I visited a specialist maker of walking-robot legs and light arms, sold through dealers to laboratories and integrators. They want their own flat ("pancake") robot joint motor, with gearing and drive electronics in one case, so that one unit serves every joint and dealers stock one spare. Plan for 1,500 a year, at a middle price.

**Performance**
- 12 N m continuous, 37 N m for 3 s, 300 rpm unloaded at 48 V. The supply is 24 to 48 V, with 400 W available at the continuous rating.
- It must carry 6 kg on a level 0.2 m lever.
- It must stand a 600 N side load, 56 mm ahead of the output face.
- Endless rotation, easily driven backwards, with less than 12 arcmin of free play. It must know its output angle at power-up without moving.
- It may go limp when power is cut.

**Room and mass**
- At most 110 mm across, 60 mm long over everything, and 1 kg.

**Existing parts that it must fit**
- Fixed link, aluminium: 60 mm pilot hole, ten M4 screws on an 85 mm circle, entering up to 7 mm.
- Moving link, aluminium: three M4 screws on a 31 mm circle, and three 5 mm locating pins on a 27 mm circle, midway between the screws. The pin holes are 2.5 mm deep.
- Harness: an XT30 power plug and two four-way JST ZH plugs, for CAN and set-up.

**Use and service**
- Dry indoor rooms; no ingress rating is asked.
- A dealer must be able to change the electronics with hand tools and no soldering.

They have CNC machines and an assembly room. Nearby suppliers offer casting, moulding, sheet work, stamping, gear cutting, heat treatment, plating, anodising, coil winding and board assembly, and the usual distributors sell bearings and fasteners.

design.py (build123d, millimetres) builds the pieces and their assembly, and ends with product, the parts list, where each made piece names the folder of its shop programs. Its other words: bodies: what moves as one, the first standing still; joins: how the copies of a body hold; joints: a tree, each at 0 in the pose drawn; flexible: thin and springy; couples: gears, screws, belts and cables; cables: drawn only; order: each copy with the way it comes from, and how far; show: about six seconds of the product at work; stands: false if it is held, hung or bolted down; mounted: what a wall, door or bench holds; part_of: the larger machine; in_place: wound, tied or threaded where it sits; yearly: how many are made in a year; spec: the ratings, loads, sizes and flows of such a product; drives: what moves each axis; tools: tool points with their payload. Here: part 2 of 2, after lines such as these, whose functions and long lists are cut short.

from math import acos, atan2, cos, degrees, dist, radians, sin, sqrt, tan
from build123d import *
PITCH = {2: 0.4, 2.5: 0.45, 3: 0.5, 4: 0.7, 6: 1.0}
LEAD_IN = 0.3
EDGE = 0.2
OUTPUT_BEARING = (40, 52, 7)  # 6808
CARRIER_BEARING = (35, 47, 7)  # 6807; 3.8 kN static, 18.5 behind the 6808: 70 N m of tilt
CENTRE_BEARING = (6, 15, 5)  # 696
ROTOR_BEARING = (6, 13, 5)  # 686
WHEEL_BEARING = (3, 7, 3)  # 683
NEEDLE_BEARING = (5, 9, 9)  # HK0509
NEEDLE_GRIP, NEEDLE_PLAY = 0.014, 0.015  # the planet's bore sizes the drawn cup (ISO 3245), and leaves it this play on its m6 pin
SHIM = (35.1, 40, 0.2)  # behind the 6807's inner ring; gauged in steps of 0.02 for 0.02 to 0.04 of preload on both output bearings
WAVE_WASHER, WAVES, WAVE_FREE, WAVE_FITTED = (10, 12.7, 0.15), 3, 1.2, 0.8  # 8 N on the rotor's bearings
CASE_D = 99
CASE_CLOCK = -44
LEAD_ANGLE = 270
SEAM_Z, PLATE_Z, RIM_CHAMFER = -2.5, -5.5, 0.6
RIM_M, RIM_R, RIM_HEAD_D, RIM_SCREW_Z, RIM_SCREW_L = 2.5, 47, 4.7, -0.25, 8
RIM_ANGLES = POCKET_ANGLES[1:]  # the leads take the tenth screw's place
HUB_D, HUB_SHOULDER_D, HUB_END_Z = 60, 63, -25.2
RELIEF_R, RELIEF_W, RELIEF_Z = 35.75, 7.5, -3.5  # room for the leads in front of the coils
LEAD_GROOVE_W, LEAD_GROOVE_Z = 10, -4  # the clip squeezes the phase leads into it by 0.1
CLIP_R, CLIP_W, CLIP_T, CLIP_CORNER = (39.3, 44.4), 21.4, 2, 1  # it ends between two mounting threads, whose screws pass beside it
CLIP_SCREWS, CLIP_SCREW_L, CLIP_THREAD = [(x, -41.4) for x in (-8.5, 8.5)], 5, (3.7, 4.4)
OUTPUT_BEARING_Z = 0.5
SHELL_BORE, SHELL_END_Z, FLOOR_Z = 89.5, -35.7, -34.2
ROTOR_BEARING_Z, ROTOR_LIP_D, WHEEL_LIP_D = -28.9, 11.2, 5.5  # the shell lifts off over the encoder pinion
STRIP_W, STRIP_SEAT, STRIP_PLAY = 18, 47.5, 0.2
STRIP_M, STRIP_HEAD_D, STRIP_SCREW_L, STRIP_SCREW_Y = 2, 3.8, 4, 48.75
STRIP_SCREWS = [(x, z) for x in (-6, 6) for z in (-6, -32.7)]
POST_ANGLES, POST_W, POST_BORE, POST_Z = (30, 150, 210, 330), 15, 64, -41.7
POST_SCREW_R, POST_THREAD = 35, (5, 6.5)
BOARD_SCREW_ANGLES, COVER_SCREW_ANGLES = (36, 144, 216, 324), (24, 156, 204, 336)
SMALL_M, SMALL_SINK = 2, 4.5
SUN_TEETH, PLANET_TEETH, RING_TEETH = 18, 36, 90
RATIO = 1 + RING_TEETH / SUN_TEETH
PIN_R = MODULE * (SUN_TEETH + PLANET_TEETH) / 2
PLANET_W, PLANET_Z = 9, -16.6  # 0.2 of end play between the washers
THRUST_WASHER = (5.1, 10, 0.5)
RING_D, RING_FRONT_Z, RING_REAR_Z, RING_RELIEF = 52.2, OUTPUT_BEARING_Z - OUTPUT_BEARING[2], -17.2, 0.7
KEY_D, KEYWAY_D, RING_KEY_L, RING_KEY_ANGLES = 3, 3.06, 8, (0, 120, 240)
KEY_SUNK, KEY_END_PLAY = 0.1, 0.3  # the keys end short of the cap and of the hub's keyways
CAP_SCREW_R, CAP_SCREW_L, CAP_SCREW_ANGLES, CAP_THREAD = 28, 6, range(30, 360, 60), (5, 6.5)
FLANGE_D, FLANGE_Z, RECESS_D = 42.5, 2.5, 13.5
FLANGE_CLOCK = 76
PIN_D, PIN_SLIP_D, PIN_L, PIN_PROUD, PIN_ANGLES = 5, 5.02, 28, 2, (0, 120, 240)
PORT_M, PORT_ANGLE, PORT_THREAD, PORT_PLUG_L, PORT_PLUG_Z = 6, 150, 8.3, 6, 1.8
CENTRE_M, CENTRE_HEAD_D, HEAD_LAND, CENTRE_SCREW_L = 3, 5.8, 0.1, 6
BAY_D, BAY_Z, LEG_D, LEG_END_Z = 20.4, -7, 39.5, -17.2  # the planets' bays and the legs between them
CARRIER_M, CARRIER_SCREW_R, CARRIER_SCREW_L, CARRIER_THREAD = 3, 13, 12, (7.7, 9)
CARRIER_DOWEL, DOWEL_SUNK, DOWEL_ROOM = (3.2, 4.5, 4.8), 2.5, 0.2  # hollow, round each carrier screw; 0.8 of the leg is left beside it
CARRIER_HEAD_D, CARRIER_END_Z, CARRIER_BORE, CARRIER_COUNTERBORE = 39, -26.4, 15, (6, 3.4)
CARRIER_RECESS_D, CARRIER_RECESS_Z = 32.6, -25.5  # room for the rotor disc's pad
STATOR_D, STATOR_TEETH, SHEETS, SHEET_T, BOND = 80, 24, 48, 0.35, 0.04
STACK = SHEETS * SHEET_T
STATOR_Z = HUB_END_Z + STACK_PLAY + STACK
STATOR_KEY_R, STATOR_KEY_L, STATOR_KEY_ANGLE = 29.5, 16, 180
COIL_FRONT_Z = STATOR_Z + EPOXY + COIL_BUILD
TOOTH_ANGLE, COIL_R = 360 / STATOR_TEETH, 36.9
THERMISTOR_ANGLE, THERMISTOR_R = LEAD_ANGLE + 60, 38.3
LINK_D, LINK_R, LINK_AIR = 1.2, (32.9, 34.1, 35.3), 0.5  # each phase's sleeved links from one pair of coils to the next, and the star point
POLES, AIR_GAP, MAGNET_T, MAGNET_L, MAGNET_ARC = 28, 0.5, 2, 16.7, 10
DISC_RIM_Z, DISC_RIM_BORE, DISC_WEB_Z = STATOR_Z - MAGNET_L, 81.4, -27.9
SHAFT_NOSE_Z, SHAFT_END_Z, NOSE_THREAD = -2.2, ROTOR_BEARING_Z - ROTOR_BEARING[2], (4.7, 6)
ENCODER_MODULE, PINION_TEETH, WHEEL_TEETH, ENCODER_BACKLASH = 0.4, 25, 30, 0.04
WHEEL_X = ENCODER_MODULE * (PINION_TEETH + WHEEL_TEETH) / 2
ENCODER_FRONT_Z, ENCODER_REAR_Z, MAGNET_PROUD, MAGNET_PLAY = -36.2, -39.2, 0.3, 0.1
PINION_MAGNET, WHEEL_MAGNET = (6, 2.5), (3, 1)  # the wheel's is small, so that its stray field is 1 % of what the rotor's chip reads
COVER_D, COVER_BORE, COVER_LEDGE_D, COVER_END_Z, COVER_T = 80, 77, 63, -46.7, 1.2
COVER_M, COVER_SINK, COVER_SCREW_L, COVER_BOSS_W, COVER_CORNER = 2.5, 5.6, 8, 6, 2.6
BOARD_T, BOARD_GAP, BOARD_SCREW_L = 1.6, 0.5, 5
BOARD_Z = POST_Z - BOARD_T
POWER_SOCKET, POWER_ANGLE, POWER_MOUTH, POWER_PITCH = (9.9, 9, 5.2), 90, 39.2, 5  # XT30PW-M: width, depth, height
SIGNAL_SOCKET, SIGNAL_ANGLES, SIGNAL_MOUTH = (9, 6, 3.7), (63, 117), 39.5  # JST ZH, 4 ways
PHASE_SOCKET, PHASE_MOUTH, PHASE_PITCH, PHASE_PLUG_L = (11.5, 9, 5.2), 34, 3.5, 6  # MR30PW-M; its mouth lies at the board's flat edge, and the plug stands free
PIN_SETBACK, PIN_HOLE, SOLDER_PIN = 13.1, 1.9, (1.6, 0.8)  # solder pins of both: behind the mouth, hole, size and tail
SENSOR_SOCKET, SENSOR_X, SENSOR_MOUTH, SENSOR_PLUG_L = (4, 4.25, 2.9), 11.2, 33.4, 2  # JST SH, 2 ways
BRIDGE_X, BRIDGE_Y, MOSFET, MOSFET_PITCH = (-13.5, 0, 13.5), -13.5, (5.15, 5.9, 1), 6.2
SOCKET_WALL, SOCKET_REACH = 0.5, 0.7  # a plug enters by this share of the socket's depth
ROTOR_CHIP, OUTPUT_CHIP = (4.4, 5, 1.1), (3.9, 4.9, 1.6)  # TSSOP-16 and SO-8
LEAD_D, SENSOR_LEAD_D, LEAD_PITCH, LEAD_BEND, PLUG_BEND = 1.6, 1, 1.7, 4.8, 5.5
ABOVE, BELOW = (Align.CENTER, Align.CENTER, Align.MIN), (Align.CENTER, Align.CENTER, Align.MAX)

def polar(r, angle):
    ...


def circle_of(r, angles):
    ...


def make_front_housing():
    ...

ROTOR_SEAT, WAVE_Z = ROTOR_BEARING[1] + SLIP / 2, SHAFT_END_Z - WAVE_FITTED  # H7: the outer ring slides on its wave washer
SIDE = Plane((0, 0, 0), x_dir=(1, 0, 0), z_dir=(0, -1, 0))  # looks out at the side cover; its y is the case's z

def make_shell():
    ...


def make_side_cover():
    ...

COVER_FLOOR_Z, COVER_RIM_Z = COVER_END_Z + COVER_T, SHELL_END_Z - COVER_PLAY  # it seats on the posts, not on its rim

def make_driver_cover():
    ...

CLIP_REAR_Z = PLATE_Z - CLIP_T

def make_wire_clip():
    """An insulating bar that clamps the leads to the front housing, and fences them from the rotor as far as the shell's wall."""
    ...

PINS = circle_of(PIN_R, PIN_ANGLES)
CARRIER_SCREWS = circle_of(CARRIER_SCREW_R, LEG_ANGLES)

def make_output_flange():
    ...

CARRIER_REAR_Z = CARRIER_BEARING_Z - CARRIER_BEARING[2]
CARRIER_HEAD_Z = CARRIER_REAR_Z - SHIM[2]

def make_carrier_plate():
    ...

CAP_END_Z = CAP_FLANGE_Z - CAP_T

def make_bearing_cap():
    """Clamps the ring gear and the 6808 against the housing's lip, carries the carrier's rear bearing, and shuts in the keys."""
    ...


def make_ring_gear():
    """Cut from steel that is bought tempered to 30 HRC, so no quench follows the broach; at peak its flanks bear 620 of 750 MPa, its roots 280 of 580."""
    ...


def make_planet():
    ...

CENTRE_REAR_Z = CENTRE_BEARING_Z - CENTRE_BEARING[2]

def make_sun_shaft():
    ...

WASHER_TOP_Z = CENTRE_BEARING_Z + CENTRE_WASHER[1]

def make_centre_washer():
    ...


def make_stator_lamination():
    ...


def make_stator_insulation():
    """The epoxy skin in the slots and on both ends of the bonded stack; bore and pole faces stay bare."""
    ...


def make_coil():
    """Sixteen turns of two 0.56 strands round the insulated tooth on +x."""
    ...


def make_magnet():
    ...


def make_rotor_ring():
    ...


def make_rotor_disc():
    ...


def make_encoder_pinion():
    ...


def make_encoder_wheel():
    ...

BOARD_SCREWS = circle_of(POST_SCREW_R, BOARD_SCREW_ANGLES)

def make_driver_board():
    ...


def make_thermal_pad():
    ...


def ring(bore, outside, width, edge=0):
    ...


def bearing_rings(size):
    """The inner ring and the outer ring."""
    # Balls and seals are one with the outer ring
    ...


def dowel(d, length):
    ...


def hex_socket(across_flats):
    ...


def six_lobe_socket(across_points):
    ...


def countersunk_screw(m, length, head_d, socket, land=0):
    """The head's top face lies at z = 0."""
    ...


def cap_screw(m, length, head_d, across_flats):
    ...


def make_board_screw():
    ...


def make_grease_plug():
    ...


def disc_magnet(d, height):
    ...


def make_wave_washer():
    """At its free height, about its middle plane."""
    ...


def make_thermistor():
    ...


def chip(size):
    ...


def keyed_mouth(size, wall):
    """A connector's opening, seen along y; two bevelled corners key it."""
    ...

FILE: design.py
def socket(size, pins=0, pitch=0):
    """A board socket that stands on z = 0, with its mouth at y = 0 and its body toward +y."""
    with BuildPart() as body:
        Box(*size, align=(Align.CENTER, Align.MIN, Align.MIN))
        extrude(keyed_mouth(size, SOCKET_WALL), SOCKET_REACH * size[1], dir=(0, 1, 0), mode=Mode.SUBTRACT)
        if pins:
            with BuildSketch(Plane.XZ.offset(-SOCKET_REACH * size[1])):
                with Locations((0, size[2] / 2)), GridLocations(pitch, 0, pins, 1):
                    Circle(pitch / 5)
            extrude(amount=size[1] / 2)
    return body.part


def with_solder_pins(housing, size, count, pitch):
    """Adds the pins that leave a socket's back and turn down through the board."""
    # The two small fixing tabs are left out
    (d, tail), height = SOLDER_PIN, size[2] / 2
    with BuildPart() as body:
        add(housing)
        with BuildSketch(Plane.XZ.offset(-size[1])):
            with Locations((0, height)), GridLocations(pitch, 0, count, 1):
                Circle(0.45 * d)
        extrude(amount=size[1] - PIN_SETBACK)
        with Locations((0, PIN_SETBACK, -BOARD_T - tail)), GridLocations(pitch, 0, count, 1):
            Cylinder(d / 2, BOARD_T + tail + height + d / 2, align=ABOVE)
    return body.part


def plug(size, length):
    """The plug for a socket of that size, as it sits in it."""
    with BuildPart() as body:
        Box(size[0], length, size[2], align=(Align.CENTER, Align.MAX, Align.MIN))
        extrude(keyed_mouth(size, SOCKET_WALL), SOCKET_REACH * size[1] - EDGE, dir=(0, 1, 0))
    return body.part


# ---------------------------------------------------------------- Assembly

CASE = Pos(0, 0, CASE_D / 2) * Rot(90, 0, 0) * Rot(0, 0, CASE_CLOCK)
CARRIER = CASE * Rot(0, 0, FLANGE_CLOCK)
ROTOR = CARRIER * Rot(0, 0, 180 / SUN_TEETH)  # a gap of the sun faces each planet
WHEEL = CASE * Pos(WHEEL_X, 0, 0) * Rot(0, 0, 180 / WHEEL_TEETH)
FLIP = Rot(180, 0, 0)
MOSFETS = [Pos(x + side * MOSFET_PITCH / 2, BRIDGE_Y, BOARD_Z) * FLIP for x in BRIDGE_X for side in (-1, 1)]


def at_edge(angle, mouth):
    """A socket on the board, facing outward."""
    return CASE * Rot(0, 0, angle - LEAD_ANGLE) * Pos(0, -mouth, POST_Z)


if __name__ == "__main__":
    output_inner, output_outer = bearing_rings(OUTPUT_BEARING)
    carrier_inner, carrier_outer = bearing_rings(CARRIER_BEARING)
    centre_inner, centre_outer = bearing_rings(CENTRE_BEARING)
    rotor_inner, rotor_outer = bearing_rings(ROTOR_BEARING)
    wheel_inner, wheel_outer = bearing_rings(WHEEL_BEARING)
    lamination, coil, magnet, planet, pad = make_stator_lamination(), make_coil(), make_magnet(), make_planet(), make_thermal_pad()
    pin, ring_key = dowel(PIN_D, PIN_L), dowel(KEY_D, RING_KEY_L)
    needle_bearing, thrust_washer = ring(NEEDLE_BEARING[0] + NEEDLE_PLAY, *NEEDLE_BEARING[1:], LEAD_IN), ring(*THRUST_WASHER)
    rim_screw = countersunk_screw(RIM_M, RIM_SCREW_L, RIM_HEAD_D, six_lobe_socket(2.4))
    strip_screw = countersunk_screw(STRIP_M, STRIP_SCREW_L, STRIP_HEAD_D, six_lobe_socket(1.75))
    cap_fixing = countersunk_screw(SMALL_M, CAP_SCREW_L, SMALL_SINK, hex_socket(1.3))
    clip_screw = countersunk_screw(STRIP_M, CLIP_SCREW_L, STRIP_HEAD_D, six_lobe_socket(1.75))
    cover_screw = countersunk_screw(COVER_M, COVER_SCREW_L, COVER_SINK, hex_socket(1.5))
    centre_screw = countersunk_screw(CENTRE_M, CENTRE_SCREW_L, CENTRE_HEAD_D, hex_socket(2), HEAD_LAND)
    carrier_screw, board_screw = cap_screw(CARRIER_M, CARRIER_SCREW_L, 5.5, 2.5), make_board_screw()
    carrier_dowel = ring(*CARRIER_DOWEL, EDGE)
    mosfet, signal_socket = chip(MOSFET), socket(SIGNAL_SOCKET, 4, 1.5)

    assembly = Compound(children=[
        CASE * make_front_housing(),  # Front housing-1
        CASE * make_shell(),  # Shell-1
        CASE * make_side_cover(),  # Side cover-1
        CASE * make_driver_cover(),  # Driver cover-1
        *[CASE * Pos(x, y, RIM_SCREW_Z) * rim_screw for x, y in circle_of(RIM_R, RIM_ANGLES)],  # Rim screw
        *[CASE * SIDE.location * Pos(x, z, STRIP_SCREW_Y) * strip_screw for x, z in STRIP_SCREWS],  # Side screw
        *[CASE * Pos(x, y, COVER_END_Z) * FLIP * cover_screw for x, y in circle_of(POST_SCREW_R, COVER_SCREW_ANGLES)],  # Cover screw
        CASE * make_wire_clip(),  # Wire clip-1
        *[CASE * Pos(x, y, CLIP_REAR_Z) * FLIP * clip_screw for x, y in CLIP_SCREWS],  # Clip screw
        CASE * Pos(0, 0, RING_FRONT_Z) * output_outer,  # Output bearing outer-1
        CASE * Pos(0, 0, RING_FRONT_Z) * output_inner,  # Output bearing inner-1
        CASE * make_ring_gear(),  # Ring gear-1
        *[CASE * Pos(x, y, RING_REAR_Z + KEY_SUNK) * ring_key for x, y in circle_of(RING_D / 2, RING_KEY_ANGLES)],  # Ring key
        CARRIER * Pos(0, 0, CARRIER_HEAD_Z) * ring(*SHIM),  # Shim-1
        CASE * make_bearing_cap(),  # Bearing cap-1
        *[CASE * Pos(x, y, CAP_END_Z) * FLIP * cap_fixing for x, y in circle_of(CAP_SCREW_R, CAP_SCREW_ANGLES)],  # Cap screw
        CASE * Pos(0, 0, CARRIER_REAR_Z) * carrier_outer,  # Carrier bearing outer-1
        CASE * Pos(0, 0, CARRIER_REAR_Z) * carrier_inner,  # Carrier bearing inner-1
        CARRIER * make_output_flange(),  # Output flange-1
        CARRIER * make_carrier_plate(),  # Carrier plate-1
        *[CARRIER * Pos(x, y, FLANGE_Z + PIN_PROUD - PIN_L) * pin for x, y in PINS],  # Planet pin
        *[CARRIER * Pos(x, y, CARRIER_RECESS_Z + CARRIER_COUNTERBORE[1]) * FLIP * carrier_screw for x, y in CARRIER_SCREWS],  # Carrier screw
        *[CARRIER * Pos(x, y, LEG_END_Z + DOWEL_SUNK - CARRIER_DOWEL[2]) * carrier_dowel for x, y in CARRIER_SCREWS],  # Carrier dowel
        CARRIER * Pos(*polar(PIN_R, PORT_ANGLE), PORT_PLUG_Z) * make_grease_plug(),  # Grease plug-1
        *[CARRIER * Pos(x, y, PLANET_Z) * planet for x, y in PINS],  # Planet
        *[CARRIER * Pos(x, y, PLANET_Z) * needle_bearing for x, y in PINS],  # Needle bearing
        *[CARRIER * Pos(x, y, z) * thrust_washer for z in (BAY_Z - THRUST_WASHER[2], LEG_END_Z) for x, y in PINS],  # Thrust washer
        CASE * Pos(0, 0, CENTRE_REAR_Z) * centre_outer,  # Centre bearing outer-1
        CASE * Pos(0, 0, CENTRE_REAR_Z) * centre_inner,  # Centre bearing inner-1
        ROTOR * make_sun_shaft(),  # Sun shaft-1
        ROTOR * make_centre_washer(),  # Centre washer-1
        ROTOR * Pos(0, 0, WASHER_TOP_Z) * centre_screw,  # Centre screw-1
        ROTOR * make_rotor_disc(),  # Rotor disc-1
        ROTOR * make_rotor_ring(),  # Rotor ring-1
        *[ROTOR * Rot(0, 0, k * 360 / POLES) * Pos(0, 0, DISC_RIM_Z) * magnet for k in range(POLES)],  # Rotor magnet
        CASE * Pos(0, 0, SHAFT_END_Z) * rotor_outer,  # Rotor bearing outer-1
        CASE * Pos(0, 0, SHAFT_END_Z) * rotor_inner,  # Rotor bearing inner-1
        CASE * Pos(0, 0, WAVE_Z + WAVE_FITTED / 2) * make_wave_washer(),  # Wave washer-1
        *[CASE * Pos(0, 0, STATOR_Z - (k + 1) * SHEET_T) * lamination for k in range(SHEETS)],  # Stator lamination
        CASE * Pos(0, 0, STATOR_Z - STACK / 2) * make_stator_insulation(),  # Stator insulation-1
        *[CASE * Rot(0, 0, k * 360 / STATOR_TEETH) * Pos(0, 0, STATOR_Z - STACK / 2) * coil for k in range(STATOR_TEETH)],  # Stator coil
        CASE * Pos(*polar(STATOR_KEY_R, STATOR_KEY_ANGLE), HUB_END_Z) * dowel(KEY_D, STATOR_KEY_L),  # Stator key-1
        CASE * Rot(0, 0, THERMISTOR_ANGLE) * Pos(THERMISTOR_R - EDGE, 0, COIL_FRONT_Z) * Rot(0, 0, 90) * make_thermistor(),  # Thermistor-1
        CASE * make_encoder_pinion(),  # Encoder pinion-1
        WHEEL * make_encoder_wheel(),  # Encoder wheel-1
        CASE * Pos(0, 0, ENCODER_REAR_Z - MAGNET_PROUD) * disc_magnet(*PINION_MAGNET),  # Pinion magnet-1
        WHEEL * Pos(0, 0, ENCODER_REAR_Z - MAGNET_PROUD) * disc_magnet(*WHEEL_MAGNET),  # Wheel magnet-1
        WHEEL * Pos(0, 0, SHELL_END_Z) * wheel_outer,  # Wheel bearing outer-1
        WHEEL * Pos(0, 0, SHELL_END_Z) * wheel_inner,  # Wheel bearing inner-1
        CASE * Pos(0, 0, BOARD_Z) * make_driver_board(),  # Driver board-1
        *[CASE * Pos(x, y, BOARD_Z) * FLIP * board_screw for x, y in BOARD_SCREWS],  # Board screw
        CASE * Pos(0, 0, POST_Z) * chip(ROTOR_CHIP),  # Rotor encoder-1
        CASE * Pos(WHEEL_X, 0, POST_Z) * chip(OUTPUT_CHIP),  # Output encoder-1
        *[CASE * place * mosfet for place in MOSFETS],  # MOSFET
        *[CASE * Pos(x, BRIDGE_Y, COVER_FLOOR_Z) * pad for x in BRIDGE_X],  # Thermal pad
        at_edge(POWER_ANGLE, POWER_MOUTH) * with_solder_pins(socket(POWER_SOCKET, 2, POWER_PITCH), POWER_SOCKET, 2, POWER_PITCH),  # Power socket-1
        *[at_edge(a, SIGNAL_MOUTH) * signal_socket for a in SIGNAL_ANGLES],  # Signal socket
        at_edge(LEAD_ANGLE, PHASE_MOUTH) * with_solder_pins(socket(PHASE_SOCKET), PHASE_SOCKET, 3, PHASE_PITCH),  # Phase socket-1
        at_edge(LEAD_ANGLE, PHASE_MOUTH) * plug(PHASE_SOCKET, PHASE_PLUG_L),  # Phase plug-1
        at_edge(LEAD_ANGLE, SENSOR_MOUTH) * Pos(SENSOR_X, 0, 0) * socket(SENSOR_SOCKET),  # Thermistor socket-1
        at_edge(LEAD_ANGLE, SENSOR_MOUTH) * Pos(SENSOR_X, 0, 0) * plug(SENSOR_SOCKET, SENSOR_PLUG_L),  # Thermistor plug-1
    ])


# ---------------------------------------------------------------- Product

def point(x, y, z, frame=CASE):
    return [round(v, 3) for v in (frame * Pos(x, y, z)).position]


def heading(x, y, z, frame=CASE):
    return [round(v, 4) for v in ((frame * Pos(x, y, z)).position - frame.position).normalized()]


def copies(name, count, first=1):
    return [f"{name}-{k}" for k in range(first, first + count)]


def put(names, way, travel):
    return {"put": [names] if isinstance(names, str) else names, "from": way, "travel": travel}


def both_rings(bearing):
    return [f"{bearing} outer-1", f"{bearing} inner-1"]


def bearing_pieces(name, bought, grams, look="steel"):
    return {f"{name} outer": {"bought": bought, "finish": look, "material": "bearing steel 100Cr6", "grams": round(0.68 * grams, 1)},
            f"{name} inner": {"bought": bought, "finish": "steel", "material": "bearing steel 100Cr6", "grams": round(0.32 * grams, 1)}}


def sunk_screw_piece(bought, m, length, head_depth):
    return {"bought": bought, "finish": "blackened steel", "material": "bolt steel 23MnB4",
            "threads": [{"male": True, "d": m, "pitch": PITCH[m], "from": [0, 0, -head_depth], "to": [0, 0, -length]}]}


FRONT, REAR, OUTWARD = heading(0, 0, 1), heading(0, 0, -1), heading(0, -1, 0)
LEAD_FRONT_Z, LEAD_REAR_Z = (PLATE_Z + LEAD_GROOVE_Z) / 2, POST_Z + PHASE_SOCKET[2] / 2
LEAD_Y = STRIP_SEAT - LEAD_D / 2


def lead(d, finish, stations):
    return {"d": d, "finish": finish, "through": [["case", point(*at), heading(*way)] for at, way in stations]}


def along(r, angle, z, way=1):
    """A station on a circle round the axis; way 1 heads anticlockwise."""
    return (*polar(r, angle), z), (*polar(way, angle + 90), 0)


def link(r, start, end):
    """From the front of one coil to another's, in a glass-fibre sleeve, through the groove in front of the coils."""
    low, high = COIL_FRONT_Z + LINK_D / 2, RELIEF_Z - LINK_D / 2 - LINK_AIR
    over = [start + (end - start) * k / 6 for k in range(1, 6)]
    return lead(LINK_D, "white plastic", [along(r, start, low), *(along(r, a, high) for a in over), along(r, end, low)])


def winding_links():
    """A phase has a pair of coils at every quarter turn; the last coils of the three meet in the star point."""
    seconds = [LEAD_ANGLE + (2 * side + 1) * TOOTH_ANGLE for side in (-1, 0, 1)]
    series = [link(r, second + 90 * k, second + 90 * (k + 1) - TOOTH_ANGLE) for r, second in zip(LINK_R, seconds) for k in range(3)]
    return series + [link(LINK_R[0], a + 270, b + 270) for a, b in zip(seconds, seconds[1:])]


def to_clip(r, start, x):
    """Round the coils' fronts at radius r from the angle start, to the arc that turns outward under the clip at x."""
    side, y = (1 if x > 0 else -1), LEAD_Y - LEAD_BEND
    bend = (x ** 2 + y ** 2 - r ** 2) / (2 * (r - abs(x)))
    end = LEAD_ANGLE + side * degrees(atan2(abs(x) + bend, y))
    middle = (x + side * bend * (1 - sqrt(0.5)), bend * sqrt(0.5) - y, LEAD_FRONT_Z), (-side, -1, 0)
    return [along(r, start, COIL_FRONT_Z + LEAD_D / 2, -side), *(along(r, a, LEAD_FRONT_Z, -side) for a in ((start + end) / 2, end)), middle]


def past_rotor(x):
    """Out of the clip, through the shell's notch, and back along the channel outside the shell's wall."""
    inner_y, front_z, diagonal = LEAD_Y - LEAD_BEND, LEAD_FRONT_Z - LEAD_BEND, LEAD_BEND * sqrt(0.5)
    return [((x, -inner_y, LEAD_FRONT_Z), (0, -1, 0)), ((x, -inner_y - diagonal, front_z + diagonal), (0, -1, -1)), ((x, -LEAD_Y, front_z), (0, 0, -1)),
            ((x, -LEAD_Y, LEAD_REAR_Z + PLUG_BEND), (0, 0, -1))]


def under_hood(x, drift):
    """The middle of the bend behind the shell, where a lead drifts sideways to its plug."""
    inset = PLUG_BEND * (1 - sqrt(0.5))
    return (x, inset - LEAD_Y, LEAD_REAR_Z + inset), (drift, 1, -1)


def phase_lead(side, finish):
    """From the first coil of a phase, two teeth from the next phase's, to the phase plug; side is -1, 0 or 1."""
    x, end_x = side * LEAD_PITCH, side * PHASE_PITCH
    straight = [((0, -COIL_R + 1, COIL_FRONT_Z + LEAD_D / 2), (0, -1, 0)), ((0, -CLIP_R[0], LEAD_FRONT_Z), (0, -1, 0))]
    start = to_clip(COIL_R, LEAD_ANGLE + side * 2 * TOOTH_ANGLE, x) if side else straight
    plugged = (end_x, -PHASE_MOUTH - PHASE_PLUG_L, LEAD_REAR_Z), (0, 1, 0)
    return lead(LEAD_D, finish, [*start, *past_rotor(x), under_hood(x + 0.4 * (end_x - x), 0.4 * side), plugged])


def thermistor_lead():
    x = LEAD_PITCH + (LEAD_D + SENSOR_LEAD_D) / 2 + 0.1
    plugged = (SENSOR_X, -SENSOR_MOUTH - SENSOR_PLUG_L, POST_Z + SENSOR_SOCKET[2] / 2), (0, 1, 0)
    return lead(SENSOR_LEAD_D, "white plastic", [
        *to_clip(THERMISTOR_R, THERMISTOR_ANGLE - 3, x), *past_rotor(x), under_hood(x + 1.2, 0.9), ((SENSOR_X - 2, -40.5, LEAD_REAR_Z - 0.5), (1, 1, -0.3)), plugged])


BLACK = "black anodised"
LAMINATIONS, COILS, MAGNETS = copies("Stator lamination", SHEETS), copies("Stator coil", STATOR_TEETH), copies("Rotor magnet", POLES)
ON_BOARD = ["Rotor encoder-1", "Output encoder-1", "Power socket-1", *copies("Signal socket", 2), "Phase socket-1", "Thermistor socket-1"]

product = {
    "name": "Pancake robot joint actuator, 99 mm, 6:1",
    "yearly": 1500,
    "pieces": {
        "Front housing": {"folder": "front_housing", "material": "aluminium 6061-T6", "finish": BLACK},
        "Shell": {"folder": "shell", "material": "aluminium 6061-T6", "finish": BLACK},
        "Side cover": {"folder": "side_cover", "material": "aluminium 6061-T6", "finish": BLACK},
        "Driver cover": {"folder": "driver_cover", "material": "aluminium 6061-T6", "finish": BLACK},
        "Wire clip": {"folder": "wire_clip", "material": "phenolic laminate", "finish": "brown plastic"},
        "Output flange": {"folder": "output_flange", "material": "aluminium 7075-T6", "finish": BLACK},
        "Carrier plate": {"folder": "carrier_plate", "material": "aluminium 7075-T6", "finish": "aluminium"},
        "Bearing cap": {"folder": "bearing_cap", "material": "aluminium 6061-T6", "finish": "aluminium"},
        "Ring gear": {"folder": "ring_gear", "material": "alloy steel 42CrMo4", "finish": "steel"},
        "Planet": {"folder": "planet", "material": "case-hardening steel 16MnCr5", "finish": "steel"},
        "Sun shaft": {"folder": "sun_shaft", "material": "case-hardening steel 16MnCr5", "finish": "steel"},
        "Centre washer": {"folder": "centre_washer", "material": "stainless steel 303", "finish": "stainless steel"},
        "Rotor disc": {"folder": "rotor_disc", "material": "aluminium 7075-T6", "finish": "aluminium"},
        "Rotor ring": {"folder": "rotor_ring", "material": "mild steel S235", "finish": "zinc steel"},
        "Stator lamination": {"folder": "stator_lamination", "material": "electrical steel M270-35A", "finish": "steel"},
        "Encoder pinion": {"folder": "encoder_pinion", "material": "stainless steel 303", "finish": "stainless steel"},
        "Encoder wheel": {"folder": "encoder_wheel", "material": "phenolic laminate", "finish": "brown plastic"},
        "Driver board": {"folder": "driver_board", "material": "FR4", "finish": "green plastic"},
        "Thermal pad": {"folder": "thermal_pad", "material": "silicone", "finish": "blue rubber"},
        "Stator insulation": {"bought": "epoxy resin slot insulation, class F, fused 0.2 thick on the stack", "material": "resin", "finish": "green plastic", "grams": 3.4},
        "Stator coil": {"bought": "enamelled copper winding wire 2 x 0.56, class 200, 16 turns", "material": "copper", "finish": "copper", "grams": 3.4},
        "Rotor magnet": {"bought": "N42SH arc magnet, 16.7 x 7.2 x 2, nickel plated", "material": "NdFeB", "finish": "nickel", "grams": 1.8},
        "Pinion magnet": {"bought": "N35H diametral encoder magnet 6 x 2.5", "material": "NdFeB", "finish": "nickel", "grams": 0.5},
        "Wheel magnet": {"bought": "N35H diametral encoder magnet 3 x 1", "material": "NdFeB", "finish": "nickel", "grams": 0.05},
        "Thermistor": {"bought": "NTC thermistor 10k, 200 C, with leads", "finish": "black plastic", "grams": 0.03},
        **bearing_pieces("Output bearing", "ball bearing 6808-2RS C3, 40 x 52 x 7", 33),
        **bearing_pieces("Carrier bearing", "ball bearing 6807-2RS C3, 35 x 47 x 7", 29),
        **bearing_pieces("Centre bearing", "BEARING 696", 3.9, "black rubber"),
        **bearing_pieces("Rotor bearing", "BEARING 686", 2.7),
        **bearing_pieces("Wheel bearing", "BEARING 683", 0.45),
        "Needle bearing": {"bought": "drawn cup needle bearing HK0509, 5 x 9 x 9", "material": "bearing steel 100Cr6", "finish": "steel", "grams": 2},
        "Thrust washer": {"bought": "bronze thrust washer 5 x 10 x 0.5", "material": "phosphor bronze", "finish": "bronze"},
        "Planet pin": {"bought": "ISO 8734 hardened and ground dowel pin 5 m6 x 28", "material": "bearing steel 100Cr6", "finish": "stainless steel"},
        "Ring key": {"bought": "ISO2338 3x8"},
        "Stator key": {"bought": "ISO2338 3x16"},
        "Shim": {"bought": "precision shim ring 35 x 40 x 0.2", "material": "spring steel", "finish": "steel"},
        "Wave washer": {"bought": "bearing preload wave washer 10 x 12.7 x 0.15, 1.2 high", "material": "spring steel", "finish": "blackened steel", "flexible": True},
        "Rim screw": sunk_screw_piece("ISO 14581 six-lobe countersunk screw M2.5x8", RIM_M, RIM_SCREW_L, (RIM_HEAD_D - RIM_M) / 2),
        "Side screw": sunk_screw_piece("ISO 14581 six-lobe countersunk screw M2x4", STRIP_M, STRIP_SCREW_L, (STRIP_HEAD_D - STRIP_M) / 2),
        "Centre screw": sunk_screw_piece("DIN 7991 countersunk hex socket screw M3x6", CENTRE_M, CENTRE_SCREW_L, HEAD_LAND + (CENTRE_HEAD_D - CENTRE_M) / 2),
        "Cover screw": {"bought": "ISO10642 M2.5x8", "finish": "blackened steel"},
        "Clip screw": sunk_screw_piece("ISO 14581 six-lobe countersunk screw M2x5", STRIP_M, CLIP_SCREW_L, (STRIP_HEAD_D - STRIP_M) / 2),
        "Cap screw": {"bought": "ISO10642 M2x6", "finish": "blackened steel"},
        "Carrier screw": {"bought": "ISO4762 M3x12", "finish": "blackened steel"},
        "Carrier dowel": {"bought": "ground hollow dowel 4.5 x 4.8, bore 3.2", "material": "bearing steel 100Cr6", "finish": "steel"},
        "Board screw": {"bought": "ISO7045 M2x5"},

        "Grease plug": {"bought": "ISO4026 M6x6", "finish": "blackened steel"},
        "Rotor encoder": {"bought": "MT6825 magnetic encoder chip, 18 bit, 3.3 V", "finish": "black plastic", "grams": 0.1},
        "Output encoder": {"bought": "MT6816 magnetic encoder chip, 14 bit, 3.3 V", "finish": "black plastic", "grams": 0.1},
        "MOSFET": {"bought": "BSC040N10NS5 MOSFET, 100 V 100 A", "finish": "black plastic", "grams": 0.1},
        "Power socket": {"bought": "XT30PW-M power socket, 15 A, 30 A peak", "finish": "yellow plastic", "grams": 1.2},
        "Signal socket": {"bought": "JST ZH socket S4B-ZR-SM4A-TF, 4 ways", "finish": "white plastic", "grams": 0.2},
        "Phase socket": {"bought": "MR30PW-M socket, 3 poles, 15 A, 30 A peak", "finish": "yellow plastic", "grams": 1.5},
        "Phase plug": {"bought": "MR30-FB plug, 3 poles, 15 A, 30 A peak", "finish": "yellow plastic", "grams": 1.5},
        "Thermistor socket": {"bought": "JST SH socket SM02B-SRSS-TB, 2 ways", "finish": "white plastic", "grams": 0.1},
        "Thermistor plug": {"bought": "JST SH plug SHR-02V-S, 2 ways", "finish": "white plastic", "grams": 0.1},
    },
    "bodies": {
        "case": ["Front housing-1"],
        "output": ["Output flange-1", "Carrier plate-1", "Shim-1", "Grease plug-1", "Output bearing inner-1", "Carrier bearing inner-1", "Centre bearing outer-1",
                   *copies("Planet pin", 3), *copies("Carrier screw", 3), *copies("Carrier dowel", 3), *copies("Thrust washer", 6)],
        **{f"planet {k}": [f"Planet-{k}", f"Needle bearing-{k}"] for k in (1, 2, 3)},  # the needles are one with their cup
        "rotor": ["Sun shaft-1", "Rotor disc-1", "Rotor ring-1", "Centre washer-1", "Centre screw-1", "Centre bearing inner-1",
                  "Rotor bearing inner-1", "Encoder pinion-1", "Pinion magnet-1", *MAGNETS],
        "encoder wheel": ["Encoder wheel-1", "Wheel magnet-1", "Wheel bearing inner-1"],
    },
    "joins": [
        *[[a, b, "press"] for a, b in [
            ("Output bearing inner-1", "Output flange-1"), ("Carrier bearing inner-1", "Carrier plate-1"),
            ("Centre bearing inner-1", "Sun shaft-1"), ("Rotor bearing inner-1", "Sun shaft-1"), ("Rotor disc-1", "Sun shaft-1")]],
        # Press fits that ease when warm, or that nothing else backs, are made with retaining compound
        *[[a, b, how] for how in ("press", "glue") for a, b in [
            ("Output bearing outer-1", "Front housing-1"), ("Carrier bearing outer-1", "Bearing cap-1"), ("Ring gear-1", "Front housing-1"),
            ("Centre bearing outer-1", "Output flange-1"), ("Rotor ring-1", "Rotor disc-1"),
            ("Wheel bearing outer-1", "Shell-1"), ("Wheel bearing inner-1", "Encoder wheel-1")]],
        *[[name, "Ring gear-1", "glue"] for name in copies("Ring key", 3)],
        ["Encoder pinion-1", "Sun shaft-1", "glue"],  # it stays on the rotor for life
        # The screws that turn have threadlocker; so have all others, whose joins are left out
        ["Centre screw-1", "Sun shaft-1", "glue"],
        *[[name, "Output flange-1", "glue"] for name in ["Grease plug-1", *copies("Carrier screw", 3)]],
        # The plugs hold by their sprung contacts, and pull out by hand
        ["Phase plug-1", "Phase socket-1", "press"],
        ["Thermistor plug-1", "Thermistor socket-1", "press"],
        *[[f"Planet pin-{k}", "Output flange-1", "press"] for k in (1, 2, 3)],
        *[[f"Carrier dowel-{k}", "Output flange-1", "press"] for k in (1, 2, 3)],
        *[[f"Needle bearing-{k}", f"Planet-{k}", "press"] for k in (1, 2, 3)],
        *[[a, b, "glue"] for a, b in zip(LAMINATIONS, ["Front housing-1", *LAMINATIONS])],
        ["Stator insulation-1", LAMINATIONS[0], "glue"],
        *[[name, "Stator insulation-1", "glue"] for name in COILS],
        *[[name, "Rotor ring-1", "glue"] for name in MAGNETS],
        ["Thermistor-1", COILS[THERMISTOR_ANGLE * STATOR_TEETH // 360], "glue"],
        ["Pinion magnet-1", "Encoder pinion-1", "glue"],
        ["Wheel magnet-1", "Encoder wheel-1", "glue"],
        *[[name, "Driver cover-1", "glue"] for name in copies("Thermal pad", 3)],
        *[[name, "Driver board-1", "solder"] for name in ON_BOARD + copies("MOSFET", 6)],
    ],
    "joints": [
        {"name": "output", "type": "hinge", "on": "case", "moves": "output", "at": point(0, 0, OUTPUT_BEARING_Z - OUTPUT_BEARING[2] / 2), "axis": FRONT},
        *[{"name": f"planet {k}", "type": "hinge", "on": "output", "moves": f"planet {k}", "at": point(x, y, PLANET_Z + PLANET_W / 2, CARRIER), "axis": FRONT}
          for k, (x, y) in enumerate(PINS, 1)],
        {"name": "rotor", "type": "hinge", "on": "case", "moves": "rotor", "at": point(0, 0, ROTOR_BEARING_Z - ROTOR_BEARING[2] / 2), "axis": FRONT},
        {"name": "encoder wheel", "type": "hinge", "on": "case", "moves": "encoder wheel", "at": point(WHEEL_X, 0, SHELL_END_Z + WHEEL_BEARING[2] / 2), "axis": FRONT},
    ],
    "couples": [
        *[{"follows": f"planet {k}", "drive": "output", "ratio": -RING_TEETH / PLANET_TEETH, "between": [f"Planet-{k}", "Ring gear-1"]} for k in (1, 2, 3)],
        {"follows": "rotor", "drive": "output", "ratio": RATIO, "between": ["Sun shaft-1", "Planet-1"]},
        {"follows": "encoder wheel", "drive": "rotor", "ratio": -PINION_TEETH / WHEEL_TEETH, "between": ["Encoder wheel-1", "Encoder pinion-1"]},
    ],
    "drives": [{"joint": "output", "by": ["Stator lamination-23", "Rotor magnet-1"], "rated": 12, "peak": 37, "speed": 1800, "brake": False}],
    "tools": [{"on": "Output flange-1", "at": point(0, 0, FLANGE_Z), "payload_kg": 6}],  # on a level link of 0.2 m it takes 11.8 N m; the link is the user's
    # Rails: 48 V (24 to 48), 8.4 A rated, from the robot's fused supply at the XT30 socket; 12 V, 0.2 A, from the LM5164, for the gate drivers;
    #   3.3 V, 0.15 A, from the AP63203, for the controller, the encoders, the current amplifiers and CAN.
    # Inlet: the 80 uF bank charges through 0.28 ohm, which a MOSFET bridges once the 12 V is up; plugged in live, the bus peaks under 70 V.
    #   Capacitors, converter and MOSFETs on it are rated 100 V, behind an SMCJ54A. Above 58 V the controller stops feeding back.
    # Motor: three half bridges of 100 V 100 A MOSFETs, the MR30 plug (15 A, 30 A peak) and three 18 AWG FEP leads; the driver limits the crest to 30 A.
    # The two coils of a pair are wound from one wire, whose step from tooth to tooth is left out
    # Thermistor: a two-core lead and the SH plug to an analogue input. Both encoder chips sit on the board, on SPI.
    # There is no brake and no fan. The robot's stop button cuts the 48 V rail outside the unit, and the joint goes limp.
    "cables": [phase_lead(-1, "red rubber"), phase_lead(0, "yellow rubber"), phase_lead(1, "blue rubber"), *winding_links(), thermistor_lead()],
    "order": [
        {"put": ["Front housing-1"]},
        put(both_rings("Output bearing"), REAR, 30),
        # The keys run 6 mm into the hub's keyways before the ring's press begins; the ring stops on the bearing, and that on the lip
        {"group": "ring", "steps": [{"put": ["Ring gear-1"]}, put(copies("Ring key", 3), REAR, 12)]},
        put("@ring", REAR, 25),
        # The 696 locates the rotor both ways: it goes in wet with retaining compound, and cures against its shoulder
        {"group": "flange", "steps": [
            {"put": ["Output flange-1"]}, put(both_rings("Centre bearing"), REAR, 20), put(copies("Planet pin", 3), FRONT, 30), put("Grease plug-1", FRONT, 10),
            put(copies("Carrier dowel", 3), REAR, 8)]},
        put("@flange", FRONT, 30),
        put(copies("Thrust washer", 3), REAR, 22),
        *[step for k in (1, 2, 3) for step in (
            {"group": f"planet {k}", "steps": [{"put": [f"Planet-{k}"]}, put(f"Needle bearing-{k}", REAR, 12)]}, put(f"@planet {k}", REAR, 22))],
        put(copies("Thrust washer", 3, first=4), REAR, 12),
        {"group": "stator", "steps": [
            {"put": [LAMINATIONS[0]]}, *[put(name, REAR, 5) for name in LAMINATIONS[1:]], {"put": ["Stator insulation-1"], "in_place": "poured"},  # fused on in a powder bed
            {"put": COILS, "in_place": "wound"}, put("Thermistor-1", FRONT, 5)]},
        put("@stator", REAR, 25),  # it comes tested, with both plugs on its leads
        put("Stator key-1", REAR, 22),
        put("Wire clip-1", OUTWARD, 12),
        put(copies("Clip screw", 2), REAR, 25),
        # The shim is picked first, from the plate's journal and two heights gauged under 100 N: the legs over the ring gear, the 6807's inner ring over the cap's spigot
        # The plate lies head down on the anvil; a sleeve through the cap's lip presses the 6807 onto it by the inner ring alone
        {"group": "plate", "steps": [
            {"put": ["Carrier plate-1"]}, put("Shim-1", FRONT, 12),
            {"group": "cap", "steps": [{"put": ["Bearing cap-1"]}, put(both_rings("Carrier bearing"), REAR, 12)]}, put("@cap", FRONT, 15)]},
        put("@plate", REAR, 15),  # slip fits only: the cap's spigot finds the hub, then the plate its three pins and three dowels
        put(copies("Cap screw", 6), REAR, 10),
        put(copies("Carrier screw", 3), REAR, 18),
        {"group": "rotor", "steps": [
            {"put": ["Rotor disc-1"]}, put("Sun shaft-1", FRONT, 20), put("Rotor ring-1", FRONT, 10),
            put(MAGNETS, FRONT, 20), put(both_rings("Rotor bearing"), REAR, 10)]},
        # A 6 mm guide rod, screwed to the shaft's nose, runs in the centre bearing before the magnets meet the stator; a screw press lets the rotor in
        put("@rotor", REAR, 30),
        put("Centre washer-1", FRONT, 10),
        put("Centre screw-1", FRONT, 14),
        put("Wave washer-1", REAR, 8),
        {"group": "pinion", "steps": [{"put": ["Encoder pinion-1"]}, put("Pinion magnet-1", REAR, 5)]},
        put("@pinion", REAR, 14),
        {"group": "shell", "steps": [{"put": ["Shell-1"]}, put(both_rings("Wheel bearing"), REAR, 12)]},
        put("@shell", REAR, 40),  # the leads stand out sideways, and its notch passes over them
        put(copies("Rim screw", len(RIM_ANGLES)), FRONT, 12),
        {"group": "wheel", "steps": [{"put": ["Encoder wheel-1"]}, put("Wheel magnet-1", REAR, 5)]},
        put("@wheel", REAR, 14),
        {"group": "driver", "steps": [{"put": ["Driver board-1"]}, put(copies("MOSFET", 6), REAR, 5), put(ON_BOARD, FRONT, 10)]},
        put("@driver", REAR, 12),
        put(copies("Board screw", 4), REAR, 8),
        # Until the side cover is on, the leads swing out of their channel, which gives the plugs their stroke
        put(["Phase plug-1", "Thermistor plug-1"], OUTWARD, 16),
        put("Side cover-1", OUTWARD, 8),
        put(copies("Side screw", 4), OUTWARD, 8),
        {"group": "cover", "steps": [{"put": ["Driver cover-1"]}, put(copies("Thermal pad", 3), FRONT, 12)]},
        put("@cover", REAR, 14),
        put(copies("Cover screw", 4), REAR, 10),
    ],
    "show": [
        {"move": {"output": 90}, "seconds": 1.2},
        {"move": {"output": -60}, "seconds": 1.4},
        {"move": {"output": 360}, "seconds": 2.2},
        {"move": {"output": 0}, "seconds": 1.6},
    ],
    "stands": False,
    "mounted": ["Front housing-1"],
    "part_of": "robot leg or arm",
    "spec": {
        "size": [CASE_D, FLANGE_Z + PIN_PROUD - COVER_END_Z, CASE_D],
        "grams": 890,
        "volts": 48,
        "watts": 400,
        "mates": [["Front housing-1", "PCD 85"], ["Output flange-1", "PCD 31"]],
        # The side load stands 56 mm out, where it tilts the output with 37 N m, the peak of a like joint mounted crosswise
        "loads": [{"joint": "output", "newton_metres": 37}, {"on": "Output flange-1", "newtons": 600, "way": [0, 0, -1], "at": point(0, 0, FLANGE_Z + 56)}],
    },
}
